**Two-axis delta picking robot for case packing**

**Who needs it and why**
- Builders of packing cells for food and household goods. They buy the robot as a module and answer to their own customers for its uptime.
- It lifts packs from a belt by suction and sets them into cases to either side. All travel lies in one vertical plane.

**Goods and performance**
- Stroke 800 mm across, with at least 200 mm of lift over the whole stroke.
- Payload 12 kg. Most packs weigh up to 3 kg; the heaviest filled case weighs 12 kg.
- 70 cycles a minute, each 25 mm up, 305 mm across, 25 mm down and back.
- Packs stay level everywhere.
- Returns to a taught place within 1 mm.

**Room and mass**
- In work, all parts stay within 1,100 mm width, 1,450 mm height and 700 mm depth, leads included.
- At most 60 kg, so that two people can hang it with a hoist.

**Interfaces**
- Vertical cell frame: six M10 bolts, three across at 180 mm and two rows at 100 mm. The frame is open below them.
- Tool face to ISO 9409-1-50-4-M6, so that customers can fit their own grippers.
- 220 V AC, 1.6 kW; air at 6 bar through 8 mm hose. Drives and controls sit in the customer's cabinet.

**Safety and surroundings**
- If power or air fails, the arms stop and hold, and the pack stays on until they have stopped.
- Arms that run away meet solid end stops.
- Dry packing hall, 5 to 35 °C, wiped down daily, two shifts, no regular greasing.

**Business**
- 120 robots a year, at a middle price. Spare parts must fit without rework.
- We have machining, sheet-metal, welding and assembly shops. Regular suppliers cover castings, mouldings, composites, rubber, surface treatment, drives and pneumatics.

The designer's answer:

**Loads first**

Lifting 12 kg at 1 g puts 2 × 12 × 9.81 = 235 N on the tool. Moving it sideways at 1 g adds 118 N. The side force acts at the pack's centre, which I take as 100 mm below the cup lips and so 254 mm below the wrist axis. It also tries to tip the tool with 118 × 0.254 = 30 N m. Every kilogram I add at the wrist, lifted at 1 g, costs up to about 2 × 9.81 × 0.305 = 6 N m at a shoulder, so motors and wiring belong on the frame.

**Arms long enough for the far corner**

I put the shoulders 260 mm apart, with 305 mm upper arms and 775 mm forearms. The work area runs from 550 to 775 mm below the shoulders, which gives 225 mm of lift. Its far lower corner lies 939 mm from the opposite shoulder, against 1,080 mm of stretched arm. The arms then work from 47.5 degrees above horizontal to 75 below. Forearms of 650 mm would be lighter, but at that corner the arm would have to swing to 109 degrees. The levelling linkage goes dead at 90, so they lose.

**Keeping the packs level**

A small servo at the wrist could level the tool, but it adds moving mass and a flexing cable. Two parallelograms on the right side do it with rods. An anchor post stands 120 mm above the right shoulder. A 305 mm rod runs from it to an upright lever on a bell crank in the right elbow. A second lever, 90 mm long, drives a 775 mm rod down to the wrist.

The second lever slants at 155 degrees. If it stood upright too, its rod would reach dead centre whenever the right forearm hangs vertical, which happens inside the work area. Slanted, it keeps at least 90 × sin 48° = 67 mm of leverage. The long rod then carries 30 / 0.067 = 450 N. In pultruded carbon, 12 × 8 mm, it buckles at π² × 130,000 × 817 / 775² = 1,750 N. The short rod is worse off: at 75 degrees its lever is 120 × cos 75° = 31 mm, so it sees 30 / 0.031 = 970 N. It is a stainless tube, and its steel post takes about 970 × 66 / 785 = 82 MPa at the root. Right- and left-hand threads on each rod let the fitter trim the tool level in place.

**Drives and what stops them**

At 70 cycles a minute, with 12 kg fixed to the tool face, I estimate a peak below 140 N m and less than 80 N m rms at a shoulder, still to be tested. An 850 W servo gives 5.4 N m rated and 13.5 peak. One 5:1 planetary stage would leave 67 N m at best. Two stages, 25:1 at 94 per cent, give 127 rated and 317 peak, at up to 720 degrees a second. The rated torque holds only to half that speed. I buy reducers with a flange output and 3 arc minutes of backlash, which is 0.27 mm at the elbow.

Behind each arm a wedge bolted to the plate carries two polyurethane buffers. Ears on the hub spacer meet them at 50 degrees up and 80 down. Each buffer has 22 × 12.5 = 275 mm² of section. At about 46 MPa that is 12.7 kN, at 49 mm radius. I estimate that it takes the 38 J of the drive alone at full speed, with the motor cut off, and it is renewed after such a blow.

**Stiff across the plane, light along it**

Nothing but the stiffness of the links holds the tool across the working plane. The upper arms are therefore solid 6061, 24 mm thick; pocketing them would save mass but lose twist stiffness. Each forearm is a pair of 22 × 18 mm carbon tubes, 74 mm apart. A tube weighs 117 g, where aluminium of the same size would weigh about 200. Turned fittings are bonded into the tubes and screwed into milled forks.

In each eye a 6002 bearing is clamped on the pin and locates the joint, while a 6804 in front floats, so length tolerances don't load the pair. The bell crank turns in a matched pair of 7002 bearings in the right arm's tip. Both forearms share one wrist pin: the left one's yoke sits between the prongs of the right one's fork.

The base plate is 20 mm aluminium, milled so that both reducer seats and the post's pilot come from one set-up. At 120 a year I mill and turn nearly everything. Castings would need patterns and still have to be bored. The connector bracket is laser-cut and bent. Plates, arms and forks are anodised; pins, bearing spacers and shims are stainless, because the robot is wiped down daily.

**Suction that outlasts a power cut**

The gripper is a milled plate, 140 × 290 mm, with eight cups fed through drillings inside it. A compact ejector sits on the back of the base plate. Its suction valve is open without current and a non-return valve keeps the vacuum without air. Apart from slow leakage, only a blow-off signal releases the pack.

With a safety factor of 2 and friction of 0.5, a 12 kg case at 1 g sideways needs 2 × 12 × (9.81 + 9.81 / 0.5) = 706 N. Eight 24 mm lips at 0.85 bar would suit small trays, but they hold only 308 N, enough for 5 kg. The lips are therefore 40 mm wide and hold 854 N. The vacuum alarm comes only at 0.70 bar, though, where 704 N are left. If 1 g of lift comes on top, the factor then falls to 704 / (12 × (2 × 9.81 + 9.81 / 0.5)) = 1.5. Before release the alarm must be set higher, and the path must keep the heaviest cases from being lifted and swung hard at once.

A 3 kg pack needs 177 N, and two lips hold 214 N, or 176 N when the alarm comes. Six G1/8 plugs come in the box, to take the place of cups that a small pack leaves uncovered. Each lip that stays is good for 88 / (2 × (9.81 + 9.81 / 0.5)) = 1.5 kg, so the cups must go back before heavier packs are lifted: two lips would drop a 12 kg case, and the vacuum switch can't tell.

The motor and valve leads stand still behind the plate and enter a gasketed box between the drives. Its sockets are keyed so that no two can be swapped. Only the vacuum hose moves. At the wrist it hangs free for 335 mm, where its ends are never more than 295 mm apart.

**Putting it together and servicing it**

Post, connector box and ejector go on the plate first, then reducers, adapters and motors. Hub spacers, stops and arms follow from the front. The forearms are bonded in a jig, slid over the arm tips and pinned from the front; the wrist pin joins them. The finished gripper is screwed on from below, and the rods go on last. A 6 mm pin pushed through plate and stop into each arm holds it level while its encoder is zeroed. Buffers, cups and rod ends unscrew. Bearings are sealed and the rod ends lined.

**Against the brief**

- Stroke and lift: met, 800 and 225 mm. At the top the arm works within half a degree of where the controller must brake.
- Payload: the arm is sized for 12 kg, and the cups hold 854 N against the 706 N that the heaviest case needs at 1 g sideways, but only 704 N at the present alarm level, so alarm and path must change as above. Their grip at full pace is to be tested.
- 70 cycles a minute: torque suffices by estimate; to be tested.
- Level packs: met by geometry, once the rods are trimmed; tilt under load is to be tested.
- 1 mm return: to be tested. There is no encoder at the output. Separately, I expect 30 N across the plane to move the tool about 1.4 mm.
- Room: met. Width is 964 mm, set by the wrist lever on the left and the gripper on the right. Height is about 1,290 mm and depth about 610 mm over the leads.
- Mass: the two drives weigh 2 × (6.6 + 7.1) = 27.4 kg. With the rest I expect about 51 kg, above my 45 kg allowance but under 60; to be weighed.
- Frame bolts, 220 V and air: met, with six 11 mm holes at 180 and 100 mm, 220 V motors and an 8 mm inlet for 6 bar.
- Tool face: met. Screws, recess and pin lie as in the standard. The foot's bar is only 52 mm wide, less than the standard's 63 mm flange, and a gripper that centres on the rim wouldn't fit it. A round rim of 63 mm, 6 mm high, is therefore milled under the bar, to the standard's fit.
- 1.6 kW: the two motors' ratings add up to 1.7 kW, so the draw must be measured. If it is above 1.6 kW, the drives' power must be capped, which may cost pace.
- Power or air failure: brakes and valves are provided; holding time is to be tested.
- End stops: missed in the worst case, since a full-speed runaway of drive and arm together exceeds the buffers. Shock absorbers sized for drive, arm and 12 kg at full speed, with the motor still pushing, must replace them. They have to act farther out on the arms and stop them within 8 degrees, before the right arm meets the anchor post; the blow on the arms has to be worked out, and may cost top speed. The limits that keep the elbows from folding shut and the forearms off the plate are in software only. Each elbow needs a solid stop between arm and fork, and forearms that bear its blow in bending, since in the working plane they now take only push and pull. The stop's angle, the forearms' strength and the added mass are still open.
- Wipe-down, temperature and no greasing: to be tested. The hub and reducer screws are only zinc-plated and need a more durable coating, with their tightening torque worked out for it.
- Two shifts: not shown. The life of reducers, bearings, rod ends and hose at 70 cycles a minute has yet to be worked out.
- Price: not costed. Spares: no fitting is planned, but exchange is to be tested.

The model below has neither the shock absorbers nor the elbow stops and the forearms to bear them. I hold its release until it has them all.

design.py (build123d, millimetres) builds the pieces and their assembly, and ends with product, the parts list, where each made piece names the folder of its shop programs. Its other words: bodies: what moves as one, the first standing still; joins: how the copies of a body hold; joints: a tree, each at 0 in the pose drawn; stops: copies that meet at the end of a range; loops: pins that close a linkage; couples: gears, screws, belts and cables; cables: drawn only; order: each copy with the way it comes from, and how far; show: about six seconds of the product at work; stands: false if it is held, hung or bolted down; mounted: what a wall, door or bench holds; carries: the load of its use; yearly: how many are made in a year; spec: the ratings, loads, sizes and flows of such a product; drives: what moves each axis; tools: tool points with their payload. Part 1 of 3:

FILE: design.py
"""Two-axis planar delta picker: 800 mm stroke, 12 kg, with a levelled eight-cup suction gripper."""

from math import acos, asin, atan2, cos, degrees, dist, radians, sin, tan

from build123d import *


# ---- Linkage. "Ahead" is measured from the arms' middle plane toward the front.
SHOULDER_X, MID_Y = 130, -35
ARM_L, FOREARM_L = 305, 775
LEFT_DOWN, RIGHT_DOWN = -1.5, 4.5
ARM_RANGE = (-50, 80)  # from buffer to buffer; the post lies 8.4 degrees beyond the first, the short rod's dead centre 10 beyond the second
UPPER_LEG, UPPER_ANGLE = 120, 90
LOWER_LEG, LOWER_ANGLE = 90, 155
STROKE = 800
TOP_DROP = 550  # the work area is 225 high, from here below the shoulders; it takes the arms from -47.5 to 75 degrees
PAYLOAD = 12

# ---- Holes and screws
LEAD_IN = 0.5
CORNER_R = 0.5  # breaks the square corners of the base plate and the suction plate
SLIP = 0.02  # play of a pilot or pin, off the shaft
DOWEL_PRESS, BEARING_PRESS = 0.02, 0.025  # undersize of the seats that grip bought dowels and bearings
G18, G14 = 9.73, 13.16  # ISO 228 pipe threads G1/8 and G1/4
PITCH = {3: 0.5, 4: 0.7, 5: 0.8, 6: 1, 8: 1.25, 12: 1.75, 16: 1.5, 20: 1.5, G18: 0.907, G14: 1.337}
TAP_DRILL = {3: 2.5, 4: 3.3, 5: 4.2, 6: 5, 8: 6.8, 12: 10.2, 16: 14.5, 20: 18.5, G18: 8.8, G14: 11.8}
CLEAR = {3: 3.4, 4: 4.5, 5: 5.5, 6: 6.6, 8: 9, 10: 11}
COUNTERBORE = {4: 7.5, 5: 9.5, 6: 11, 8: 14}
CAP_HEAD = {4: (7, 3), 5: (8.5, 4), 6: (10, 5), 8: (13, 6)}  # ISO 4762: head, key
SUNK_HEAD = {3: (6.72, 2), 4: (8.96, 2.5), 6: (13.44, 4)}  # ISO 10642: head, key
SUNK_BELOW = 0.2
DRILL_PAST = 3  # pitches of drilled hole below a blind thread
REAM_STOCK, REAM_PAST = 0.2, 1
RELIEF = {8: (6, 2.5), 12: (9.4, 3.5), G18: (8.2, 2), G14: (11, 3)}  # thread reliefs: diameter, width
PIPE_PLUG = {G18: (8, 5), G14: (10, 7)}  # DIN 906: length, key
WASHER_T = 1.6  # ISO 7089 M8
SLIT_W, PINCH_L, PINCH_AT, PINCH_SEAT = 4, 40, 15, 10  # a pinched hub: its slit, and its screw's place and head

# ---- Base plate
PLATE_W, PLATE_H, PLATE_T, PLATE_R = 450, 400, 20, 100
PLATE_BELOW = 100  # lower edge, below the shoulders
MOUNT_PITCH, MOUNT_EDGE = (180, 100), 30
PLATE_POCKET, PLATE_POCKET_R, PLATE_POCKET_DEPTH = (140, 130), 15, 14  # in the back, between the bolting pads
POST_D, POST_CHAMFER, POST_THREAD = 20, 1.5, 16
POST_BLEND = 4  # a cone at its root, which leads the pilot in
POST_PILOT_D, POST_FLANGE_D, POST_FLANGE_T, POST_PCD, POST_SCREW_THREAD = 24, 48, 8, 36, 14  # bolted to the plate's back

# ---- Reducer, frame 110, along its axis from the mounting face rearward
NOSE_D, NOSE_L = 110, 25
FLANGE_D, FLANGE_T, FLANGE_PCD = 145, 8, 135
OUTPUT_D, OUTPUT_L, OUTPUT_PCD, OUTPUT_THREAD = 80, 29, 63, 12
PILOT_D, PILOT_L = 40, 5
HUB_SCREWS, DOWEL_D, DOWEL_DEPTH, DOWEL_ANGLE = 8, 6, 8, 202.5
GEAR_CASE_D, RING_FROM, RING_TO, REDUCER_L = 112, 30, 88, 130
MODULE, SUN_TEETH, PLANET_TEETH, RING_TEETH, PLANETS = 1.25, 18, 27, 72, 3
STAGE_RATIO = 1 + RING_TEETH / SUN_TEETH
ORBIT_R = MODULE * (SUN_TEETH + PLANET_TEETH) / 2
MESH_GAP, PLANET_PIN_D, CARRIER_D = 0.2, 12, 78
SLOW_STAGE, FAST_STAGE = (36, 22), (70, 14)  # where the planets begin, and their width
TAPER_BEARING, TAPER_AT = (70, 100, 20), (-15, 10)  # 32914
LIP_SEAL_W = 7
INPUT_BEARING, INPUT_BEARING_AT = (30, 55, 13), 100  # 6006
INPUT_SPIGOT_D, INPUT_SPIGOT_L, INPUT_PCD, INPUT_THREAD = 60, 5, 88, 16
COLLET_D, COLLET_FROM, COLLET_TO, COLLET_SCREW_X = 48, 148, 164, 16

# ---- Motor adapter
ADAPTER_L, ADAPTER_FLOOR, ADAPTER_ROOM_D, ADAPTER_THREAD = 50, 13, 104, 18
ADAPTER_CLIPS, ADAPTER_CLIP_Z = (48, -12), 20  # heights of the hose's two clips on its side
REDUCER_ORING, MOTOR_ORING = 102, 114  # bores; the first encloses the four screws to the reducer
ORING_CORD, ORING_GROOVE_W, ORING_GROOVE_DEPTH = 2, 2.7, 1.5

# ---- Servo motor, frame 130, from its flange rearward
MOTOR_W, MOTOR_R, MOTOR_PCD, MOTOR_FLANGE_T, MOTOR_SCALLOP = 130, 6, 145, 12, 42
MOTOR_PILOT_D, MOTOR_PILOT_L, MOTOR_SHAFT_D, MOTOR_SHAFT_L = 110, 6, 19, 58
MOTOR_BODY_L, MOTOR_L, ENCODER_COVER_D, COVER_WALL = 155, 200, 80, 3
STATOR_D, ROTOR_D, AIR_GAP, STACK = 104, 60, 0.6, (36, 92)
WINDING_L, REAR_SHIELD = 14, (110, 126)
FRONT_BEARING, FRONT_BEARING_AT = (20, 47, 14), 2  # 6204
REAR_BEARING, REAR_BEARING_AT = (17, 40, 12), 110  # 6203
BRAKE_D, BRAKE_DISC_D, BRAKE_DISC_AT, BRAKE_DISC_T = 92, 72, 143, 4
ENCODER_D, ENCODER_L, ENCODER_SHAFT_D, CODE_DISC_D, CODE_DISC_AT = 48, 26, 9, 36, 168
POWER_AT, POWER_BASE_W, POWER_BASE_TOP, POWER_THREAD = 82, 44, 77, 23
SOCKET_WALL, INSERT_T, CONTACTS, CONTACT_D = 2.5, 4, 8, 1
LEAD_D, LEAD_WAY = 3, (12, 44, 61, 142)  # channel for the motor's own leads: width, floor, roof, rear end
POWER_PLUG = (42, 30, 32, 16)  # nut, body, height, outlet
SIGNAL_AT, SIGNAL_BASE_TOP, SIGNAL_THREAD = 178, 45, 17
SIGNAL_PLUG = (32, 30, 25, 11)
PLUG_SWING, PLUG_REACH, PLUG_ENGAGED = 35, 20, 9  # the outlets point inward and to the rear
MOTOR_RATED, MOTOR_PEAK, MOTOR_RPM, GEAR_EFFICIENCY = 5.4, 13.5, 3000, 0.94  # 3000 rpm at most; the rated torque holds to 1500

# ---- Upper arms: solid, because their twist decides how far the tool gives across the working plane
ARM_T, HUB_R, EYE_R = 24, 47, 21
BACK_R, BELLY_R = 750, 420
HUB_HEAD_DEPTH = 6.5
SPACER_D = 92
SPACER_T = -MID_Y - ARM_T / 2 - (OUTPUT_L - PLATE_T)
SPACER_BORE = 25
# The pilots centre spacer and arm, and the hub dowel only clocks them. It is of class h8, slips into the H7 hole of the reducer's
# flange, so that no press loads the output bearings, and is shut in by the arm.
DOWEL_SLOT = (7, 6.04)  # radial, through the spacer and blind in the arm

# ---- Arm stops: behind each hub a wedge carries two buffers, which two ears of the hub spacer meet
# The buffers are polyurethane of 64 Shore D, good for about 46 MPa when a blow squeezes them by 30%. A drive that runs on at
# 720 deg/s brings 38 J, as do drive, arm and 12 kg together at about 370: 275 mm2 at 49 mm radius take that in 6 mm or 7 degrees, with
# 12.7 kN or 620 N m at the peak, which is 52 MPa on the ear. They unscrew, and are renewed after such a blow.
BUFFER_ANGLE, BUFFER_FROM, BUFFER_TO, BUFFER_T, BUFFER_CHAMFER = 35, 38, 60, 20, 2.5  # each face lies on a radius of the shoulder
BUFFER_TAB_TO, BUFFER_TAB_T, BUFFER_SCREW_AT, BUFFER_THREAD, BUFFER_WASHER = 74, 5, 67, 8, (9, 4.3, 0.8)  # ISO 7089 M4
EAR_W, EAR_R, EAR_FILLET, STOP_NOTCH_R, STOP_NOTCH_CORNER = 12, 1.5, 7, 37, 3.5  # the ears stand 13 out of the hub's rim
STOP_TIP, STOP_FROM, STOP_TO, STOP_W, STOP_H, STOP_R = 41, 58, 90, 58, 22, 2  # lengths count from the shoulder
STOP_TONGUE_FROM, STOP_LEDGE = 10, 9.5  # the buffers' tabs lie on the ledge, which keeps them from turning
BUFFER_H = STOP_H - STOP_LEDGE
STOP_SCREW_X, STOP_HEAD_DEPTH = 72, 8.5
STOP_DOWEL_D, STOP_DOWEL_X, STOP_DOWEL_PITCH, STOP_DOWEL_DEPTH = 10, 80, 38, 12
STOP_DOWEL_SEAT = 10.05  # in the plate: the play takes up the scatter of the dowels' pitch, and both still bear a blow
STOP_ANGLE = DOWEL_ANGLE - 180 - sum(ARM_RANGE) / 2  # above the horizontal
ZERO_PIN_D, ZERO_PIN_X = 6, 84.5  # a pin from behind, through plate and stop, holds the arm level while its encoder is zeroed

# ---- Pivots. In each eye a 6002 at the rear is clamped on the pin and a 6804 in front floats on it, both sealed and of
# clearance C3; the bell crank turns in a matched 7002 pair, back to back; circlips DIN 472
PIN_D, BEARING_D, BEARING_W = 15, 32, 9
JOURNAL_D, FLOATING_W = 20, 7
BEARING_SEAT = BEARING_D - BEARING_PRESS
CIRCLIP_D, CIRCLIP_T, GROOVE_W = 33.7, 1.2, 1.3
SHIM_D, SHIM_BORE, SHIM_T = 31.8, 29.4, 1  # between a 6804's outer ring and a circlip; it keeps the lugs off seal and inner ring
SLEEVE_D, SLEEVE_BORE = 20, 15.1
GUIDE_D, GUIDE_W, GUIDE_FROM = 31.5, 4, 2  # a rim that centres a spacer or lever in its prong until the pin is in
NOSE_WAY_W, NOSE_WAY_DEPTH = 20.2, 2  # in the back of each arm's tip, for the spacer as the fork slides on
CRANK_SHOULDER_D = 27
PIN_PROUD, PIN_KEY, PIN_KEY_DEPTH, PIN_PILOT_DEPTH = 5, 8, 6, 9
PIN_THREAD, PIN_THREAD_L, PIN_PAST = 12, 20, 3  # the locknuts are tightened to 20 N m
NUT_COLLAR_L, NUT_COLLAR_SEAT, NUT_COLLAR_BORE = 7, 4, 12.5
UNDERCUT_D, UNDERCUT_W = 14.4, 2
PIN_HEAD_D, PIN_HEAD_H, HEAD_UNDERCUT_D = 23, 4, 19.4  # on each pin it stands 1 off the fork's floating bearing, and keeps it in
CAP_D, CAP_H, CAP_PRESS, CAP_GAP = 24, 6, 0.04, 1  # the gap takes a blade, to lift the cap off the key socket
CAP_BORE = JOURNAL_D - SLIP - CAP_PRESS

# ---- Forearms
FORK_W, FORK_GAP, FORK_T, BRIDGE_FROM, FORK_L = 96, 56, 28, 55, 88
NECK_R, CROTCH_R, TONGUE_W = 12, 9, 54
FORK_FLOATING, FORK_FIXED = 40, 35  # inner faces of the front and the rear bearing, from the middle
YOKE_FLOATING, YOKE_FIXED = 15, 10  # the same in the yoke, where each bearing lies between two circlips
YOKE_NECK_T, YOKE_FLARE_TO = 18, 66  # between the prongs; it clears the fork with both arms on their lower stops
WINDOW, WINDOW_R, WINDOW_DEPTH = (44, 18), 6, 28  # lightening pocket in the bridge
FORK_CLIP_X, CLIP_THREAD = 55, 7
TUBE_D, TUBE_ID, TUBE_PITCH = 22, 18, 74
TUBE_L = FOREARM_L - 2 * FORK_L
GLUE_GAP = 0.1
FITTING_STUD, FITTING_THREAD, FITTING_L, FITTING_BORE_L = 18, 21, 40, 30
GLUE_GROOVES, GLUE_GROOVE_W, GLUE_GROOVE_DEPTH = (12, 26), 3, 0.4
CLAMP_L, CLAMP_W, CLAMP_T, CLAMP_AT = 130, 38, 11, (300, 500, 700)
CLAMP_BORE, CLAMP_HEAD_DEPTH = 22.1, 6
COLLAR_PLAY, COLLAR_RELIEF_D, COLLAR_RELIEF_IN, COLLAR_SCREW_X, COLLAR_THREAD = 0.1, 5, 1, 26.5, 7
HOSE_D, HOSE_ABOVE, HOSE_BEND_R, CLIP_L, CLIP_W = 8, 7.5, 28, 14, 13  # polyurethane, 8 x 6
HOSE_BACK = FORK_W / 2 + HOSE_ABOVE
HOSE_BOW = ((220, 12, 56), (135, 62, 72), (75, 60, 95))  # its slack at the wrist: up the left forearm, inward, and to the rear

# ---- Levelling linkage
LEVER_T, LEVER_HUB_R, LEVER_TIP_R = 14, 16, 11
UPPER_FACE, LOWER_FACE = 27, 78  # front faces of the levers, ahead
SQUARE, SQUARE_R, SQUARE_BLANK_D = 16, 2, 19.8  # each lever is pinched on a square of the crank shaft
LEVER_BOSS = FORK_FIXED - UPPER_FACE  # the upper lever's hub reaches into the front prong
ROD_D, ROD_ID = 12, 8
ROD_END_D, ROD_END_W, BALL_D, BALL_W, ROD_END_L, ROD_END_THREAD = 24, 9, 15.9, 12, 36, 16  # ISO 12240-4, M8 female
INSERT_FROM, INSERT_STUD, INSERT_COLLAR, INSERT_L, INSERT_FLATS = 24, 20, 8, 30, 10
INSERT_GLUE_GAP = 0.15  # outlasts the bore tolerance of drawn tube
ROD_TUBE_FROM = INSERT_FROM + INSERT_STUD + INSERT_COLLAR
POST_L = UPPER_FACE - MID_Y

# ---- Wrist
UPRIGHT_T, UPRIGHT_FILLET, UPRIGHT_SCREW_X, UPRIGHT_THREAD = 12, 8, 15, 15
WRIST_DROP = 82  # wrist axis to the tool face
FOOT_W, FOOT_L, FOOT_T, FOOT_GROOVE, GROOVE_PLAY = 52, 164, 10, 2, 0.05
TOOL_PCD, TOOL_PILOT_D, TOOL_PILOT_L, TOOL_DOWEL_DEPTH = 50, 31.5, 4, 6  # ISO 9409-1-50-4-M6
TOOL_RIM_D, TOOL_RIM_H = 63, 6  # the standard's flange, as a round rim under the foot's bar
UPRIGHT_MID = LOWER_FACE - UPRIGHT_T / 2
UPRIGHT_H = WRIST_DROP - TOOL_RIM_H - FOOT_T + FOOT_GROOVE

# ---- Gripper; heights are from the underside of its plate
PAD_W, PAD_L, PAD_T = 140, 290, 25
CUP_PITCH, CUP_ROWS, CUP_DROP = (80, 76), 4, 47
DUCT_Z, DUCT_L, PLUG_THREAD, PORT_THREAD = 13, 117, 12, 10  # cross drillings from the left
TOOL_HEAD_DEPTH, STRIP_NOTCH_D = 9, 12  # the tool screws go in from below
CHANNEL, CHANNEL_TOP = (10, 242), 12
GASKET, GASKET_T, GASKET_SEAT = (20, 254), 2, 1.6
STRIP, STRIP_T, STRIP_R, STRIP_PLAY = (40, 274), 4, 6, 0.5
STRIP_SCREWS, STRIP_THREAD = (28, 64), 8
PAD_POCKET, PAD_POCKET_X, PAD_POCKET_R, PAD_POCKET_DEPTH = (38, 50), 46, 9, 20
STAND_D, STAND_H, STAND_BORE, STAND_STUD, STAND_WELL, STAND_WELL_DEPTH = 20, 57, 7, 9, 15, 14
SEAL_T = 1.5
STEM_D, STEM_L, STEM_STUD, STEM_BORE, STEM_FLATS, FLATS_L = 20, 17, 8.5, 4.5, 18, 8
STEM_THREAD, CUP_STUD, CUP_KEY = 8, 6, 5
# Eight 40 mm lips hold 854 N at -85 kPa. With a factor of 2 and friction 0.5, 12 kg at 1 g sideways needs 706 N; 24 mm lips
# would hold only 308 N. Six G1/8 plugs in the box close the stems of cups that a small pack leaves uncovered.
CUP_D = 42
STAND_Y = CUP_PITCH[1] * (CUP_ROWS - 1) / 2

# ---- Connectors and ejector on the back of the plate
BRACKET_W, BRACKET_T, BRACKET_BEND_R, BRACKET_FROM, SHELF_Z, SHELF_L, BRACKET_R = 104, 3, 3, 20, 80, 152, 6
BRACKET_SCREWS, BRACKET_SCREW_Z, BACK_THREAD = (70, 26), 45, 10
BOX_L, BOX_H, BOX_WALL, BOX_FLOOR, BOX_ROOM_R, BOX_GASKET_W, BOX_THREAD = 112, 45, 6, 5, 20, 4, 11
EARTH_WASHER, EARTH_WASHER_T, LUG_T, LUG_L, LUG_BARREL = (10, 5.3), 0.6, 1, 17, (4.5, 6)
POWER_SOCKETS = ((25, -126), (-25, -126))  # on the shelf: across, and from the plate's back
SIGNAL_SOCKETS = ((25, -92), (-25, -92))
VALVE_SOCKET, AIR_INLET = (25, -62), (0, -21)
EARTH_STUDS = ((6, -56), (-6, -56))  # inside the box, one for each power socket
BOND_STUDS = ((-44, -34), (44, -34))  # outside it, for the leads to the box and to the plate
BOX_EARTH, PLATE_EARTH = (BOND_STUDS[0][0], -48), (-BOND_STUDS[1][0], -30)  # tapped holes, left bare with a pad of 12 round each
EARTH_LEAD_D, EARTH_BEND_R = 3.5, 11
POWER_SOCKET_THREAD, SIGNAL_SOCKET_THREAD, SOCKET_TAIL, SOCKET_PLAY, SOCKET_FLAT = 20, 16, 18, 0.5, 1
SOCKET_KEYS = (0, 80)  # the left and the right drive's sockets are coded apart
POWER_LEAD_D, SIGNAL_LEAD_D, VALVE_LEAD_D, GLAND_H, GLAND_THREAD = 11, 7, 5, 25, 8
EJECTOR, EJECTOR_AT, EJECTOR_SCREWS, EJECTOR_PORT = (80, 40, 28), (-130, 105), 56, 8
EJECTOR_VACUUM, EJECTOR_SOCKET, EJECTOR_SUPPLY, SUPPLY_ELBOW_L = (30, 12), (-30, 12), (-52, -10, -AIR_INLET[1]), 14
VALVE_PLUG, VALVE_THREAD = (15, 14, 25, 8), 12

UP = (Align.CENTER, Align.CENTER, Align.MIN)
DOWN = (Align.CENTER, Align.CENTER, Align.MAX)


# ======== Geometry

def polar(r, angle, centre=(0, 0)):
    return centre[0] + r * cos(radians(angle)), centre[1] + r * sin(radians(angle))


def bearing_to(a, b):
    return degrees(atan2(b[1] - a[1], b[0] - a[0]))


def corner(a, b, opposite):
    """The angle of a triangle between its sides a and b."""
    return degrees(acos((a * a + b * b - opposite * opposite) / (2 * a * b)))


def apex(p, from_p, q, from_q):
    """The point at these distances from p and q, on the right of the way from p to q."""
    return polar(from_p, bearing_to(p, q) - corner(from_p, dist(p, q), from_q), p)


def circle_of(pcd, count, start=0):
    return [polar(pcd / 2, start + 360 * k / count) for k in range(count)]


def grid_of(pitch, across, along, centre=(0, 0)):
    return [(centre[0] + pitch[0] * (i - (across - 1) / 2), centre[1] + pitch[1] * (j - (along - 1) / 2))
            for i in range(across) for j in range(along)]


def turned(points, angle, centre=(0, 0)):
    return [polar(y, angle + 90, polar(x, angle, centre)) for x, y in points]


def face_at(origin, outward):
    return Plane(origin, z_dir=outward)


def top(z):
    return Plane.XY.offset(z)


def under(z):
    """A face that looks down; x is as in the piece, y is reversed."""
    return Plane((0, 0, z), x_dir=(1, 0, 0), z_dir=(0, 0, -1))


def facing_out(z):
    return top(z) if z > 0 else under(z)


def seen_from_below(points):
    return [(x, -y) for x, y in points]


SHOULDERS = [(-SHOULDER_X, 0), (SHOULDER_X, 0)]
MOUNT_MIDDLE = (0, PLATE_H - PLATE_BELOW - MOUNT_EDGE - MOUNT_PITCH[1] / 2)
MOUNT_HOLES = grid_of(MOUNT_PITCH, 3, 2, MOUNT_MIDDLE)
PLATE_POCKETS = grid_of(MOUNT_PITCH, 2, 1, MOUNT_MIDDLE)
FLANGE_HOLES = [polar(FLANGE_PCD / 2, 45 * k, shoulder) for shoulder in SHOULDERS for k in range(8)]
POST_AT = polar(UPPER_LEG, UPPER_ANGLE, SHOULDERS[1])
POST_HOLES = circle_of(POST_PCD, 4, 45)
STOP_ANGLES = [180 - STOP_ANGLE, STOP_ANGLE]
STOP_DOWELS = grid_of((0, STOP_DOWEL_PITCH), 1, 2, (STOP_DOWEL_X, 0))
STOP_DOWEL_HOLES, STOP_SCREW_HOLES, ZERO_HOLES = [
    [p for shoulder, angle in zip(SHOULDERS, STOP_ANGLES) for p in turned(points, angle, shoulder)]
    for points in (STOP_DOWELS, [(STOP_SCREW_X, 0)], [(ZERO_PIN_X, 0)])]
BUFFER_SEATS = [  # on the wedge's flanks: x runs outward along the flank, z stands off it
    Plane((*polar(BUFFER_T, side * (BUFFER_ANGLE - 90)), STOP_LEDGE + BUFFER_H / 2),
          x_dir=(*polar(1, side * BUFFER_ANGLE), 0), z_dir=(*polar(1, side * (BUFFER_ANGLE + 90)), 0)).location for side in (-1, 1)]
BRACKET_HOLES = grid_of(BRACKET_SCREWS, 2, 2, (0, BRACKET_SCREW_Z))
BOX_MIDDLE = (0, BOX_L / 2 - SHELF_L)
BOX_HOLES = grid_of((BRACKET_W - 2 * BRACKET_R, BOX_L - 2 * BRACKET_R), 2, 2, BOX_MIDDLE)
SOCKET_HOLES = {POWER_SOCKET_THREAD: POWER_SOCKETS, SIGNAL_SOCKET_THREAD: (*SIGNAL_SOCKETS, VALVE_SOCKET)}  # a gland lies under each
ADAPTER_CLIP_HOLES = [(MOTOR_W / 2, y, ADAPTER_CLIP_Z) for y in ADAPTER_CLIPS]
EJECTOR_HOLES = grid_of((EJECTOR_SCREWS, 0), 2, 1, EJECTOR_AT)
HUB_HOLES = circle_of(OUTPUT_PCD, HUB_SCREWS)
SPACER_HOLES = circle_of(OUTPUT_PCD, HUB_SCREWS, DOWEL_ANGLE)
INPUT_HOLES = circle_of(INPUT_PCD, 4, 45)
MOTOR_HOLES = circle_of(MOTOR_PCD, 4, 45)
COLLET_SCREW_Z = (COLLET_FROM + COLLET_TO) / 2
TOOL_HOLES = circle_of(TOOL_PCD, 4, 45)
TOOL_DOWEL = (0, TOOL_PCD / 2)
UPRIGHT_HOLES = grid_of((2 * UPRIGHT_SCREW_X, 2 * UPRIGHT_MID), 2, 2)
CUPS = grid_of(CUP_PITCH, 2, CUP_ROWS)
DUCTS = [y for _, y in CUPS[:CUP_ROWS]]
STRIP_HOLES = grid_of(STRIP_SCREWS, 2, 5)
PAD_POCKETS = grid_of((2 * PAD_POCKET_X, CUP_PITCH[1]), 2, CUP_ROWS - 1)
COLLAR_HOLES = [(FOREARM_L - CLAMP_AT[-1], FORK_T / 2, side * COLLAR_SCREW_X) for side in (-1, 1)]
LOWER_TIP = polar(LOWER_LEG, LOWER_ANGLE)
ARM_SEAT = ARM_T / 2 - NOSE_WAY_DEPTH  # behind the middle: the spacer's face, and the shoulder of the bell crank's bearings
CRANK_FRONT = 2 * BEARING_W - ARM_SEAT
FORK_GRIP, YOKE_GRIP = FORK_FIXED + BEARING_W, YOKE_FIXED + BEARING_W
HEAD_FRONT = FORK_FLOATING + FLOATING_W + PIN_PROUD
# Each circlip by its face toward the middle, which lies on its groove's flank
FORK_CIRCLIPS = (FORK_FLOATING - SHIM_T - CIRCLIP_T, CIRCLIP_T - FORK_FIXED, -FORK_GRIP)
YOKE_CIRCLIPS = (YOKE_FLOATING - SHIM_T - CIRCLIP_T, CIRCLIP_T - YOKE_FIXED, -YOKE_GRIP, YOKE_FLOATING + FLOATING_W + SHIM_T)
SLEEVES = {  # the spacers behind the inner rings: length, and whether it has a guide rim
    "Elbow spacer": (FORK_FIXED - ARM_SEAT, True),
    "Short spacer": ((FORK_FIXED - YOKE_GRIP) / 2, True),  # one in the yoke and one in the fork's prong; they meet at the yoke's face
    "Wrist spacer": (LOWER_FACE - UPRIGHT_T - FORK_GRIP, False),
}


# ======== Features: each works at the active locations, down from their face

def hole(d, depth):
    Cylinder(d / 2, depth, align=DOWN, mode=Mode.SUBTRACT)


def lead_in(d, size=LEAD_IN):
    Cone(d / 2, d / 2 + size, size, align=DOWN, mode=Mode.SUBTRACT)


def seat(d, depth):
    hole(d, depth)
    lead_in(d)


def drill_depth(d, thread):
    return round(thread + DRILL_PAST * PITCH[d])


def tapped(d, thread):
    hole(d, thread)
    hole(TAP_DRILL[d], drill_depth(d, thread))


def dowel_hole(d, depth):
    seat(d, depth)
    hole(d - REAM_STOCK, depth + REAM_PAST)


def sink_d(d):
    return SUNK_HEAD[d][0] + 2 * SUNK_BELOW


def countersunk(d, depth):
    hole(CLEAR[d], depth)
    lead_in(CLEAR[d], (sink_d(d) - CLEAR[d]) / 2)


def hex_socket(key, face, depth):
    extrude(hexagon(key, top(face)), amount=-depth, mode=Mode.SUBTRACT)


def pinch_clamp(d):
    """A slit along x from a hub's bore, and the hole of the screw that draws it shut."""
    Box(PINCH_L, SLIT_W, 2 * PINCH_L, align=(Align.MIN, Align.CENTER, Align.CENTER), mode=Mode.SUBTRACT)
    with Locations((PINCH_L, 0)):
        Cylinder(SLIT_W / 2, 2 * PINCH_L, mode=Mode.SUBTRACT)
    with Locations(face_at((PINCH_AT, PINCH_SEAT, 0), (0, 1, 0))):
        Cylinder(COUNTERBORE[d] / 2, PINCH_L, align=UP, mode=Mode.SUBTRACT)
        hole(CLEAR[d], PINCH_SEAT)
        hole(d, PINCH_L)


def circlip_grooves(places):
    with Locations(*[facing_out(z) for z in places]):
        Cylinder(CIRCLIP_D / 2, GROOVE_W, align=UP, mode=Mode.SUBTRACT)


def ring(outer, inner, start, end):
    revolve(half_section([(inner, start), (outer, start), (outer, end), (inner, end)]), Axis.Z)


# ======== Sketches

def half_section(points):
    """The section of a turned piece, from its (diameter, z) corners."""
    with BuildSketch(Plane.XZ) as section:
        with BuildLine():
            Polyline([(d / 2, z) for d, z in points], close=True)
        make_face()
    return section.sketch


def hexagon(across_flats, plane=Plane.XY):
    with BuildSketch(plane) as outline:
        RegularPolygon(across_flats / 2, 6, major_radius=False)
    return outline.sketch


def rounded(size, radius, plane=Plane.XY, at=((0, 0),)):
    with BuildSketch(plane) as outline:
        with Locations(*at):
            RectangleRounded(*size, radius)
    return outline.sketch


def obround(size, plane=Plane.XY):
    with BuildSketch(plane) as outline:
        SlotOverall(max(size), min(size), rotation=0 if size[0] > size[1] else 90)
    return outline.sketch


def plate_outline():
    with BuildSketch() as outline:
        with Locations((0, PLATE_H / 2 - PLATE_BELOW)):
            Rectangle(PLATE_W, PLATE_H)
        fillet(outline.vertices().group_by(Axis.Y)[0], PLATE_R)
        fillet(outline.vertices().group_by(Axis.Y)[-1], CORNER_R)
    return outline.sketch


def plate_pockets():
    return rounded(PLATE_POCKET, PLATE_POCKET_R, top(-PLATE_T), PLATE_POCKETS)


def stop_foot():
    return rounded((STOP_TO - STOP_FROM, STOP_W), STOP_R, at=[((STOP_FROM + STOP_TO) / 2, 0)])


def stop_wedge():
    """Each flank lies a buffer's thickness behind a radius of the shoulder."""
    slope, point_x = tan(radians(BUFFER_ANGLE)), BUFFER_T / sin(radians(BUFFER_ANGLE))
    flank = [(STOP_TIP, (STOP_TIP - point_x) * slope), (point_x + STOP_W / 2 / slope, STOP_W / 2), (STOP_TO, STOP_W / 2)]
    with BuildSketch(top(STOP_LEDGE)) as outline:
        Polygon(*seen_from_below(flank), *flank[::-1], align=None)
        fillet(outline.vertices(), STOP_R)
    return outline.sketch


def spacer_outline():
    """The dowel lies on +x; opposite it, the rim is cut back between two ears as far as the stop sweeps."""
    flank = 180 - BUFFER_ANGLE - (ARM_RANGE[1] - ARM_RANGE[0]) / 2
    root = polar(SPACER_D / 2, flank - degrees(asin(2 * EAR_W / SPACER_D)))
    ear = [root, *turned([(BUFFER_TO, -EAR_W), (BUFFER_TO, 0), (STOP_NOTCH_R, 0)], flank)]
    other = seen_from_below(ear)
    with BuildSketch() as outline:
        with BuildLine():
            ThreePointArc(other[0], (SPACER_D / 2, 0), ear[0])
            Polyline(ear)
            ThreePointArc(ear[-1], (-STOP_NOTCH_R, 0), other[-1])
            Polyline(other[::-1])
        make_face()
        for k, radius in enumerate((EAR_FILLET, EAR_R, EAR_R, STOP_NOTCH_CORNER)):
            fillet([outline.vertices().sort_by_distance((*side[k], 0))[0] for side in (ear, other)], radius)
    return outline.sketch


def dowel_slot(angle, z):
    """It lies along a radius of the hub."""
    with BuildSketch(top(z)) as slot:
        with PolarLocations(OUTPUT_PCD / 2, 1, angle):
            SlotOverall(*DOWEL_SLOT)
    return slot.sketch


def buffer_outline(to):
    with BuildSketch() as outline:
        with Locations((BUFFER_FROM, 0)):
            Rectangle(to - BUFFER_FROM, BUFFER_H, align=(Align.MIN, Align.CENTER))
    return outline.sketch


def socket_holes(d, places):
    """Each has a flat, which keeps its socket from turning."""
    with BuildSketch() as holes:
        with Locations(*places):
            Circle((d + SOCKET_PLAY) / 2)
            with Locations(((d + SOCKET_PLAY) / 2 - SOCKET_FLAT, 0)):
                Rectangle(2 * SOCKET_FLAT, d, align=(Align.MIN, Align.CENTER), mode=Mode.SUBTRACT)
    return holes.sketch


def box_outline():
    return rounded((BRACKET_W, BOX_L), BRACKET_R, at=[BOX_MIDDLE])


def box_room(wider=0):
    return rounded([size - 2 * (BOX_WALL - wider) for size in (BRACKET_W, BOX_L)], BOX_ROOM_R + wider, at=[BOX_MIDDLE])


def nose_way():
    with BuildSketch(top(-ARM_SEAT)) as way_in:
        SlotCenterPoint((ARM_L + EYE_R, 0), (ARM_L, 0), NOSE_WAY_W)
    return way_in.sketch


def arm_outline(hand):
    """Hub and eye, joined by an arched back and a hollow belly that are tangent to both."""
    hub, eye = (0, 0), (ARM_L, 0)
    back = apex(hub, BACK_R - HUB_R, eye, BACK_R - EYE_R)
    belly = apex(hub, BELLY_R + HUB_R, eye, BELLY_R + EYE_R)
    hub_top, eye_top = polar(HUB_R, bearing_to(back, hub), hub), polar(EYE_R, bearing_to(back, eye), eye)
    hub_low, eye_low = polar(HUB_R, bearing_to(hub, belly), hub), polar(EYE_R, bearing_to(eye, belly), eye)
    with BuildSketch() as outline:
        with BuildLine():
            RadiusArc(hub_top, eye_top, BACK_R)
            ThreePointArc(eye_top, (ARM_L + EYE_R, 0), eye_low)
            RadiusArc(hub_low, eye_low, BELLY_R)
            ThreePointArc(hub_low, (-HUB_R, 0), hub_top)
        make_face()
        if hand < 0:
            mirror(about=Plane.XZ, mode=Mode.REPLACE)
    return outline.sketch


def fork_outline():
    with BuildSketch() as outline:
        Circle(EYE_R)
        Rectangle(FORK_L, FORK_T, align=(Align.MIN, Align.CENTER))
        fillet(outline.vertices().filter_by(lambda v: 0 < v.X < EYE_R), NECK_R)
    return outline.sketch


def yoke_outline():
    neck = [(0, YOKE_NECK_T / 2), (BRIDGE_FROM, YOKE_NECK_T / 2), (YOKE_FLARE_TO, FORK_T / 2), (FORK_L, FORK_T / 2)]
    with BuildSketch() as outline:
        Circle(EYE_R)
        Polygon(*seen_from_below(neck), *neck[::-1], align=None)
        fillet(outline.vertices().filter_by(lambda v: 0 < v.X < YOKE_FLARE_TO - 1), NECK_R)
    return outline.sketch


def fork_gap():
    with BuildSketch(Plane.XZ) as gap:
        with Locations((BRIDGE_FROM, 0)):
            RectangleRounded(2 * BRIDGE_FROM, FORK_GAP, CROTCH_R, align=(Align.MAX, Align.CENTER))
    return gap.sketch


def yoke_cheeks():
    with BuildSketch(Plane.XZ) as cheeks:
        with Locations(*[(BRIDGE_FROM, side * (TONGUE_W + FORK_GAP) / 2) for side in (-1, 1)]):
            RectangleRounded(2 * BRIDGE_FROM, FORK_GAP, CROTCH_R, align=(Align.MAX, Align.CENTER))
    return cheeks.sketch


def bridge_window():
    return rounded(WINDOW[::-1], WINDOW_R, Plane.YZ.offset(FORK_L))


def lever_outline(length, angle=0):
    tip = polar(length, angle)
    flank = degrees(acos((LEVER_HUB_R - LEVER_TIP_R) / length))
    with BuildSketch() as outline:
        with BuildLine():
            hub = ThreePointArc([polar(LEVER_HUB_R, angle + a) for a in (flank, 180, -flank)])
            eye = ThreePointArc([polar(LEVER_TIP_R, angle + a, tip) for a in (-flank, 0, flank)])
            Line(hub @ 1, eye @ 0)
            Line(eye @ 1, hub @ 0)
        make_face()
    return outline.sketch


def upright_outline(with_lever):
    heel = (FOOT_W / 2, -UPRIGHT_H)
    neck = polar(LEVER_HUB_R, bearing_to((0, 0), heel) + degrees(acos(LEVER_HUB_R / dist((0, 0), heel))))
    with BuildSketch() as outline:
        with BuildLine():
            ThreePointArc(neck, (0, LEVER_HUB_R), (-neck[0], neck[1]))
            Polyline((-neck[0], neck[1]), (-heel[0], heel[1]), heel, neck)
        make_face()
        if with_lever:
            add(lever_outline(LOWER_LEG, LOWER_ANGLE))
            fillet(outline.vertices().sort_by_distance(polar(LEVER_HUB_R, LOWER_ANGLE + 60) + (0,))[0], UPRIGHT_FILLET)
    return outline.sketch


def pad_outline():
    return rounded((PAD_W, PAD_L), CORNER_R)


def strip_outline():
    with BuildSketch() as outline:
        RectangleRounded(*STRIP, STRIP_R)
        with Locations(*TOOL_HOLES):
            Circle(STRIP_NOTCH_D / 2, mode=Mode.SUBTRACT)
    return outline.sketch


def motor_outline(z):
    """The square frame, scalloped at its corners for the mounting screws."""
    with BuildSketch(top(z)) as outline:
        Rectangle(MOTOR_W, MOTOR_W)
        with GridLocations(2 * MOTOR_SCALLOP + MOTOR_W, 2 * MOTOR_SCALLOP + MOTOR_W, 2, 2):
            RectangleRounded(MOTOR_W, MOTOR_W, 2 * MOTOR_R, mode=Mode.SUBTRACT)
    return outline.sketch


# ======== Sections of the turned pieces, as (diameter, z)

def stud(d, shoulder, tip):
    """An outside thread, from its relief at the shoulder to its chamfered tip."""
    sign = 1 if tip > shoulder else -1
    root, width = RELIEF[d]
    edge = round((d - root) / 2, 1)
    return [(root, shoulder), (root, shoulder + sign * width), (d, shoulder + sign * width), (d, tip - sign * edge), (d - 2 * edge, tip)]


def pin_shank(shoulder, grip):
    """The ground seat of a pivot pin, from its shoulder to the tip of its thread; the nut collar bears at grip behind the middle."""
    d, end = PIN_D - SLIP, -grip - PIN_PAST
    return [(UNDERCUT_D, shoulder), (UNDERCUT_D, shoulder - UNDERCUT_W), (d, shoulder - UNDERCUT_W), (d, end + LEAD_IN),
            (d - 2 * LEAD_IN, end), *stud(PIN_THREAD, end, end - PIN_THREAD_L)]


def on_axis(points):
    return [(0, points[0][1]), *points, (0, points[-1][1])]


def with_bore(points, d):
    return [(d, points[0][1]), *points, (d, points[-1][1])]


def pin_head():
    """From its front face to the start of the journal."""
    neck = HEAD_FRONT - PIN_HEAD_H
    return [(PIN_HEAD_D - 2 * LEAD_IN, HEAD_FRONT), (PIN_HEAD_D, HEAD_FRONT - LEAD_IN), (PIN_HEAD_D, neck),
            (HEAD_UNDERCUT_D, neck), (HEAD_UNDERCUT_D, neck - UNDERCUT_W), (JOURNAL_D - SLIP, neck - UNDERCUT_W)]


def pin_profile(end, shoulder, grip):
    """The wrist pin goes on beyond its head, as the seat of the front upright."""
    d, root = JOURNAL_D - SLIP, HEAD_FRONT + UNDERCUT_W
    stub = [(d - 2 * LEAD_IN, end), (d, end - LEAD_IN), (d, root), (HEAD_UNDERCUT_D, root), (HEAD_UNDERCUT_D, HEAD_FRONT)] if end > root else []
    return [*stub, *pin_head(), (d, shoulder + LEAD_IN), (d - 2 * LEAD_IN, shoulder), *pin_shank(shoulder, grip)]


def crank_shaft_profile():
    """Head and journal lie between the blanks of the two squares."""
    return [(SQUARE_BLANK_D - 2 * LEAD_IN, LOWER_FACE), (SQUARE_BLANK_D, LOWER_FACE - LEAD_IN), (SQUARE_BLANK_D, HEAD_FRONT), *pin_head(),
            (JOURNAL_D - SLIP, CRANK_JOURNAL + LEAD_IN), (SQUARE_BLANK_D, CRANK_JOURNAL), (SQUARE_BLANK_D, CRANK_FRONT),
            *pin_shank(CRANK_FRONT, FORK_GRIP)]


def sleeve_profile(length, guided):
    rim = [(SLEEVE_D, GUIDE_FROM + GUIDE_W), (GUIDE_D - 2 * LEAD_IN, GUIDE_FROM + GUIDE_W), (GUIDE_D, GUIDE_FROM + GUIDE_W - LEAD_IN),
           (GUIDE_D, GUIDE_FROM + LEAD_IN), (GUIDE_D - 2 * LEAD_IN, GUIDE_FROM), (SLEEVE_D, GUIDE_FROM)]
    return [(SLEEVE_D, length), *rim * guided, (SLEEVE_D, 0)]


def hub_spacer_profile():
    """The blank, whose flange holds both ears."""
    d, blank, front, rear = PILOT_D - SLIP, 2 * BUFFER_TO + 4, SPACER_T + PILOT_L - 1, 1 - PILOT_L
    return [(d - 2 * LEAD_IN, front), (d, front - LEAD_IN), (d, SPACER_T), (blank, SPACER_T), (blank, 0), (d, 0),
            (d, rear + LEAD_IN), (d - 2 * LEAD_IN, rear)]


def post_profile():
    pilot, back = POST_PILOT_D - SLIP, -PLATE_T - POST_FLANGE_T
    return [(POST_D - 2 * POST_CHAMFER, POST_L), (POST_D, POST_L - POST_CHAMFER), (POST_D, POST_BLEND), (pilot, 0),
            (pilot, -PLATE_T), (POST_FLANGE_D - 2 * LEAD_IN, -PLATE_T), (POST_FLANGE_D, -PLATE_T - LEAD_IN),
            (POST_FLANGE_D, back + LEAD_IN), (POST_FLANGE_D - 2 * LEAD_IN, back)]


def fitting_profile():
    d = TUBE_ID - 2 * GLUE_GAP
    low = d - 2 * GLUE_GROOVE_DEPTH
    grooves = [p for z in GLUE_GROOVES[::-1] for p in ((d, z + GLUE_GROOVE_W), (low, z + GLUE_GROOVE_W), (low, z), (d, z))]
    return [(d - 2, FITTING_L), (d, FITTING_L - 1), *grooves, (d, 0), *stud(12, 0, -FITTING_STUD)]


def insert_profile():
    d, end = ROD_ID - 2 * INSERT_GLUE_GAP, INSERT_COLLAR + INSERT_L
    return [(d - 2 * LEAD_IN, end), (d, end - LEAD_IN), (d, INSERT_COLLAR), (ROD_D, INSERT_COLLAR), (ROD_D, 0), *stud(8, 0, -INSERT_STUD)]


def cap_profile():
    return [(CAP_D - 3, CAP_H), (CAP_D, CAP_H - 1.5), (CAP_D, 0)]


def standpipe_profile():
    return [(STAND_D - 2, STAND_H), (STAND_D, STAND_H - 1), (STAND_D, 0), *stud(G14, 0, -STAND_STUD)]


def stem_profile():
    return [*stud(G18, 0, STEM_STUD)[::-1], (STEM_D - 2 * LEAD_IN, 0), (STEM_D, -LEAD_IN), (STEM_D, LEAD_IN - STEM_L), (STEM_D - 2 * LEAD_IN, -STEM_L)]


def spanner_flats(across, start, length):
    with Locations(*[(0, side * across, start) for side in (-1, 1)]):
        Box(2 * across, across, length, align=UP, mode=Mode.SUBTRACT)


# ======== Base

def make_base_plate():
    with BuildPart() as plate:
        extrude(plate_outline(), amount=-PLATE_T)
        extrude(plate_pockets(), amount=PLATE_POCKET_DEPTH, mode=Mode.SUBTRACT)
        with Locations(*MOUNT_HOLES):
            hole(CLEAR[10], PLATE_T)
        with Locations(*SHOULDERS):
            seat(NOSE_D, PLATE_T)
        with Locations(*FLANGE_HOLES):
            hole(5, PLATE_T)
        with Locations(POST_AT):
            hole(POST_PILOT_D, PLATE_T)
        with Locations(*STOP_DOWEL_HOLES):
            dowel_hole(STOP_DOWEL_SEAT, STOP_DOWEL_DEPTH + 1)
        with Locations(*STOP_SCREW_HOLES):
            hole(8, PLATE_T)
        with Locations(*ZERO_HOLES):
            hole(ZERO_PIN_D, PLATE_T)
        with Locations(under(-PLATE_T)):
            with Locations(*SHOULDERS):
                lead_in(NOSE_D)
            with Locations(*seen_from_below(ZERO_HOLES)):
                lead_in(ZERO_PIN_D)
            with Locations(*seen_from_below([POST_AT])):
                lead_in(POST_PILOT_D)
                with Locations(*POST_HOLES):
                    tapped(6, POST_SCREW_THREAD)
            with Locations(*seen_from_below([*BRACKET_HOLES, PLATE_EARTH])):
                tapped(5, BACK_THREAD)
            with Locations(*seen_from_below(EJECTOR_HOLES)):
                tapped(4, BACK_THREAD)
    return plate.part


def make_post():
    with BuildPart() as post:
        revolve(half_section(on_axis(post_profile())), Axis.Z)
        with Locations(top(POST_L)):
            tapped(8, POST_THREAD)
        with Locations(top(-PLATE_T)), Locations(*POST_HOLES):
            hole(CLEAR[6], POST_FLANGE_T)
    return post.part


def make_stop():
    """Its origin lies on the shoulder's axis; the wedge reaches over the reducer's nose"""
    with BuildPart() as stop:
        extrude(stop_foot(), amount=STOP_LEDGE)
        extrude(stop_wedge(), amount=BUFFER_H)
        Box(2 * STOP_FROM, STOP_W, STOP_TONGUE_FROM, align=UP, mode=Mode.SUBTRACT)
        with Locations(under(0)), Locations(*STOP_DOWELS):
            seat(STOP_DOWEL_D - DOWEL_PRESS, STOP_H)
        with Locations(top(STOP_H)):
            with Locations((STOP_SCREW_X, 0)):
                hole(CLEAR[8], STOP_H)
                hole(COUNTERBORE[8], STOP_HEAD_DEPTH)
            with Locations((ZERO_PIN_X, 0)):
                hole(CLEAR[ZERO_PIN_D], STOP_H)
        with Locations(*BUFFER_SEATS), Locations((BUFFER_SCREW_AT, 0)):
            tapped(4, BUFFER_THREAD)
    return stop.part


def make_buffer():
    """Its screw holds it by a tab outside the ear's way; the chamfer clears the corner at the ear's root"""
    with BuildPart() as buffer:
        extrude(buffer_outline(BUFFER_TO), amount=BUFFER_T)
        chamfer(buffer.edges().group_by(Axis.Z)[-1].sort_by(Axis.X)[0], BUFFER_CHAMFER)
        extrude(buffer_outline(BUFFER_TAB_TO), amount=BUFFER_TAB_T)
        with Locations((BUFFER_SCREW_AT, 0, BUFFER_TAB_T)):
            hole(CLEAR[4], BUFFER_TAB_T)
    return buffer.part

def make_adapter():
    with BuildPart() as adapter:
        extrude(rounded((MOTOR_W, MOTOR_W), MOTOR_R), amount=ADAPTER_L)
        with Locations(top(ADAPTER_L)):
            seat(MOTOR_PILOT_D, MOTOR_PILOT_L + 1)
            hole(ADAPTER_ROOM_D, ADAPTER_L - ADAPTER_FLOOR)
            with Locations(*MOTOR_HOLES):
                tapped(8, ADAPTER_THREAD)
        with Locations(under(0)):
            seat(INPUT_SPIGOT_D, ADAPTER_FLOOR)
            with Locations(*INPUT_HOLES):
                hole(CLEAR[8], ADAPTER_FLOOR)
        for face, bore in ((under(0), REDUCER_ORING), (top(ADAPTER_L), MOTOR_ORING)):
            with BuildSketch(face):
                Circle(bore / 2 + ORING_GROOVE_W)
                Circle(bore / 2, mode=Mode.SUBTRACT)
            extrude(amount=-ORING_GROOVE_DEPTH, mode=Mode.SUBTRACT)
        with Locations(face_at((COLLET_SCREW_X, MOTOR_W / 2, COLLET_SCREW_Z - REDUCER_L), (0, 1, 0))):
            hole(G18, PORT_THREAD)  # the key's way to the collet screw
            hole(TAP_DRILL[G18], MOTOR_W / 4)
        with Locations(*[face_at(at, (1, 0, 0)) for at in ADAPTER_CLIP_HOLES]):
            tapped(3, CLIP_THREAD)
    return adapter.part


def make_bracket():
    """Carries the sockets for the cabinet's cables and the air supply; its shelf is the lid of the connector box"""
    shelf = Plane((0, SHELF_Z, 0), x_dir=(1, 0, 0), z_dir=(0, 1, 0))
    with BuildPart() as bracket:
        with BuildSketch(Plane.YZ) as side:
            Polygon((BRACKET_FROM, 0), (SHELF_Z, 0), (SHELF_Z, SHELF_L), (SHELF_Z - BRACKET_T, SHELF_L),
                    (SHELF_Z - BRACKET_T, BRACKET_T), (BRACKET_FROM, BRACKET_T), align=None)
            fillet(side.vertices().sort_by_distance((SHELF_Z - BRACKET_T, BRACKET_T, 0))[0], BRACKET_BEND_R)
            fillet(side.vertices().sort_by_distance((SHELF_Z, 0, 0))[0], BRACKET_BEND_R + BRACKET_T)
        extrude(amount=BRACKET_W / 2, both=True)
        fillet(bracket.edges().filter_by(Axis.Z).group_by(Axis.Y)[0] + bracket.edges().filter_by(Axis.Y).group_by(Axis.Z)[-1], BRACKET_R)
        with Locations(top(BRACKET_T)), Locations(*BRACKET_HOLES):
            hole(CLEAR[5], BRACKET_T)
        for d, places in SOCKET_HOLES.items():
            extrude(shelf * socket_holes(d, places), amount=-BRACKET_T, mode=Mode.SUBTRACT)
        with Locations(shelf):
            with Locations(AIR_INLET):
                hole(SIGNAL_SOCKET_THREAD + SOCKET_PLAY, BRACKET_T)
            with Locations(*EARTH_STUDS, *BOND_STUDS):
                hole(CLEAR[5], BRACKET_T)
            with Locations(*BOX_HOLES):
                hole(CLEAR[4], BRACKET_T)
    return bracket.part


def make_box():
    """Shuts in the sockets' backs and their earth studs; every lead leaves through a gland in its floor"""
    with BuildPart() as box:
        extrude(box_outline(), amount=-BOX_H)
        extrude(box_room(), amount=BOX_FLOOR - BOX_H, mode=Mode.SUBTRACT)
        extrude(box_room(BOX_GASKET_W), amount=-GASKET_SEAT, mode=Mode.SUBTRACT)
        with Locations(*BOX_HOLES):
            tapped(4, BOX_THREAD)
        for d, places in SOCKET_HOLES.items():
            with Locations(*places):
                hole(d, BOX_H)
        with Locations(under(-BOX_H)), Locations(*seen_from_below([BOX_EARTH])):
            tapped(5, BACK_THREAD)
    return box.part


def make_box_gasket():
    with BuildPart() as gasket:
        extrude(box_room(BOX_GASKET_W - STRIP_PLAY), amount=GASKET_T)
        extrude(box_room(), amount=GASKET_T, mode=Mode.SUBTRACT)
    return gasket.part


# ======== Upper arms

def make_hub_spacer():
    with BuildPart() as spacer:
        revolve(half_section(with_bore(hub_spacer_profile(), SPACER_BORE)), Axis.Z)
        extrude(spacer_outline(), amount=SPACER_T + PILOT_L, both=True, mode=Mode.INTERSECT)
        with Locations(top(SPACER_T)), Locations(*SPACER_HOLES):
            hole(CLEAR[6], SPACER_T)
        extrude(dowel_slot(0, 0), amount=SPACER_T, mode=Mode.SUBTRACT)
        chamfer(spacer.edges(Select.LAST).group_by(Axis.Z)[-1], LEAD_IN)
    return spacer.part


def arm_zero_hole(hand):
    return polar(ZERO_PIN_X, hand * STOP_ANGLE)


def arm_blank(hand):
    """What both arms share; hand is 1 for the right and -1 for its mirror image."""
    with BuildPart() as arm:
        extrude(arm_outline(hand), amount=ARM_T / 2, both=True)
        with Locations(top(ARM_T / 2)), Locations(*HUB_HOLES):
            hole(CLEAR[6], ARM_T)
            hole(COUNTERBORE[6], HUB_HEAD_DEPTH)
        with Locations(under(-ARM_T / 2)):
            seat(PILOT_D, PILOT_L)
            with Locations(*seen_from_below([arm_zero_hole(hand)])):
                dowel_hole(ZERO_PIN_D, DOWEL_DEPTH)
        extrude(dowel_slot(hand * DOWEL_ANGLE, -ARM_T / 2), amount=DOWEL_DEPTH, mode=Mode.SUBTRACT)
        chamfer(arm.edges(Select.LAST).group_by(Axis.Z)[0], LEAD_IN)
        extrude(nose_way(), amount=-NOSE_WAY_DEPTH, mode=Mode.SUBTRACT)
    return arm.part


def make_left_arm():
    with BuildPart() as arm:
        add(arm_blank(-1))
        with Locations((ARM_L, 0, ARM_T / 2)):
            seat(PIN_D, ARM_T)
    return arm.part


def make_right_arm():
    with BuildPart() as arm:
        add(arm_blank(1))
        with Locations((ARM_L, 0)):
            with Locations(top(ARM_T / 2)):
                seat(BEARING_SEAT, ARM_T / 2 + ARM_SEAT)
                hole(CRANK_SHOULDER_D, ARM_T)
            circlip_grooves([CRANK_FRONT])
    return arm.part


# ======== Forearms

def eye_bore(width, circlips):
    """One bore for both bearings."""
    with Locations(top(width / 2), under(-width / 2)):
        seat(BEARING_SEAT, width)
    circlip_grooves(circlips)


def fitting_holes():
    with Locations(*[face_at((FORK_L, 0, side * TUBE_PITCH / 2), (1, 0, 0)) for side in (-1, 1)]):
        tapped(12, FITTING_THREAD)


def make_fork():
    with BuildPart() as fork:
        extrude(fork_outline(), amount=FORK_W / 2, both=True)
        extrude(fork_gap(), amount=EYE_R, both=True, mode=Mode.SUBTRACT)
        extrude(bridge_window(), amount=-WINDOW_DEPTH, mode=Mode.SUBTRACT)
        eye_bore(FORK_W, FORK_CIRCLIPS)
        fitting_holes()
        with Locations(under(-FORK_W / 2)), Locations((FORK_CLIP_X, 0)):
            tapped(3, CLIP_THREAD)
    return fork.part


def make_yoke():
    with BuildPart() as yoke:
        extrude(yoke_outline(), amount=FORK_W / 2, both=True)
        extrude(yoke_cheeks(), amount=EYE_R, both=True, mode=Mode.SUBTRACT)
        extrude(bridge_window(), amount=-WINDOW_DEPTH, mode=Mode.SUBTRACT)
        eye_bore(TONGUE_W, YOKE_CIRCLIPS)
        fitting_holes()
        with Locations(*[face_at(at, (0, 1, 0)) for at in COLLAR_HOLES]):
            tapped(3, COLLAR_THREAD)
    return yoke.part


def make_fitting():
    with BuildPart() as fitting:
        revolve(half_section(on_axis(fitting_profile())), Axis.Z)
        with Locations(top(FITTING_L)):
            hole(PIN_KEY, FITTING_BORE_L)
        hex_socket(PIN_KEY, FITTING_L, PIN_KEY)
    return fitting.part


CLAMP_BORES = grid_of((TUBE_PITCH, 0), 2, 1)
HOSE_HOLES = grid_of((2 * HOSE_BACK, 0), 2, 1)
COLLAR_WINDOW = (FORK_W + 2 * COLLAR_PLAY, FORK_T + 2 * COLLAR_PLAY)
COLLAR_RELIEFS = grid_of([size - 2 * COLLAR_RELIEF_IN for size in COLLAR_WINDOW], 2, 2)


def make_clamp():
    with BuildPart() as clamp:
        extrude(obround((CLAMP_L, CLAMP_W)), amount=CLAMP_T / 2, both=True)
        with Locations(top(CLAMP_T / 2)):
            with Locations(*CLAMP_BORES):
                hole(CLAMP_BORE, CLAMP_T)
            with Locations(*HOSE_HOLES):
                hole(HOSE_D, CLAMP_T)
        Box(2 * HOSE_BACK, SLIT_W, CLAMP_T, mode=Mode.SUBTRACT)
        with Locations(face_at((0, CLAMP_W / 2, 0), (0, 1, 0))):
            hole(COUNTERBORE[4], CLAMP_HEAD_DEPTH)
            hole(CLEAR[4], CLAMP_W / 2)
            hole(4, CLAMP_W)
    return clamp.part


def make_collar():
    with BuildPart() as collar:
        extrude(obround((CLAMP_L, CLAMP_W)), amount=CLAMP_T / 2, both=True)
        Box(*COLLAR_WINDOW, CLAMP_T, mode=Mode.SUBTRACT)
        with Locations(top(CLAMP_T / 2)), Locations(*COLLAR_RELIEFS):
            hole(COLLAR_RELIEF_D, CLAMP_T)
        with Locations(*[face_at((side * COLLAR_SCREW_X, CLAMP_W / 2, 0), (0, 1, 0)) for side in (-1, 1)]):
            countersunk(3, CLAMP_W / 2)
    return collar.part


# ======== Pivots and levelling linkage

def make_pin(end, shoulder, grip):
    with BuildPart() as pin:
        revolve(half_section(on_axis(pin_profile(end, shoulder, grip))), Axis.Z)
        with Locations(top(end)):
            hole(PIN_KEY, PIN_PILOT_DEPTH)
        hex_socket(PIN_KEY, end, PIN_KEY_DEPTH)
    return pin.part


ELBOW_PIN = (HEAD_FRONT, ARM_T / 2, FORK_GRIP)  # front end, shoulder, grip
WRIST_PIN = (LOWER_FACE + PIN_PROUD, -YOKE_FIXED, LOWER_FACE)
CRANK_JOURNAL = UPPER_FACE + LEVER_BOSS  # where it begins
CRANK_SQUARES = [(UPPER_ANGLE, CRANK_FRONT, CRANK_JOURNAL), (LOWER_ANGLE, LOWER_FACE - LEVER_T, LOWER_FACE)]  # lever's angle, from, to


def make_elbow_pin():
    return make_pin(*ELBOW_PIN)


def make_wrist_pin():
    return make_pin(*WRIST_PIN)


def make_crank_shaft():
    """Its squares set the angle between the levers; the rear one's end bears on the inner rings."""
    with BuildPart() as shaft:
        revolve(half_section(on_axis(crank_shaft_profile())), Axis.Z)
        for angle, start, end in CRANK_SQUARES:
            with BuildSketch(top(start)):
                Circle(JOURNAL_D)
                Rectangle(SQUARE - SLIP, SQUARE - SLIP, rotation=angle, mode=Mode.SUBTRACT)
            extrude(amount=end - start, mode=Mode.SUBTRACT)
    return shaft.part


def make_sleeve(length, guided):
    """It stands on its bearing's inner ring."""
    with BuildPart() as sleeve:
        revolve(half_section(with_bore(sleeve_profile(length, guided), SLEEVE_BORE)), Axis.Z)
        with Locations(top(length), under(0)):
            lead_in(SLEEVE_BORE)
    return sleeve.part


def make_shim():
    with BuildPart() as shim:
        ring(SHIM_D, SHIM_BORE, 0, SHIM_T)
    return shim.part


def make_nut_collar():
    """Centred on the end of the pin's seat, it bridges the thread relief and touches no outer ring or seal."""
    with BuildPart() as collar:
        ring(SLEEVE_D, NUT_COLLAR_BORE, 0, NUT_COLLAR_L)
        with Locations(under(0)):
            seat(SLEEVE_BORE, NUT_COLLAR_SEAT)
    return collar.part


def make_cap():
    with BuildPart() as cap:
        revolve(half_section(on_axis(cap_profile())), Axis.Z)
        with Locations(under(0)):
            seat(CAP_BORE, PIN_PROUD - CAP_GAP)
    return cap.part


def make_lever(length, boss=0):
    with BuildPart() as lever:
        extrude(lever_outline(length), amount=LEVER_T / 2, both=True)
        if boss:
            with Locations(top(LEVER_T / 2)):
                Cylinder(GUIDE_D / 2, boss, align=UP)
            chamfer(lever.edges().sort_by(Axis.Z)[-1], LEAD_IN)
        extrude(rounded((SQUARE, SQUARE), SQUARE_R), amount=LEVER_T + boss, both=True, mode=Mode.SUBTRACT)
        ends = lever.faces().filter_by(Plane.XY).sort_by(Axis.Z)
        chamfer([edge for face in (ends[0], ends[-1]) for edge in face.inner_wires()[0].edges()], LEAD_IN)
        pinch_clamp(6)
        with Locations((length, 0, LEVER_T / 2)):
            hole(8, LEVER_T)
    return lever.part


def make_upper_lever():
    return make_lever(UPPER_LEG, LEVER_BOSS)


def make_lower_lever():
    return make_lever(LOWER_LEG)


def make_insert():
    """Its stud is cut right-hand for one end of a rod and left-hand for the other."""
    with BuildPart() as insert:
        revolve(half_section(on_axis(insert_profile())), Axis.Z)
        spanner_flats(INSERT_FLATS, 0, INSERT_COLLAR - 2)
    return insert.part


def make_tube(outer, inner, length):
    with BuildPart() as tube:
        ring(outer, inner, 0, length)
    return tube.part
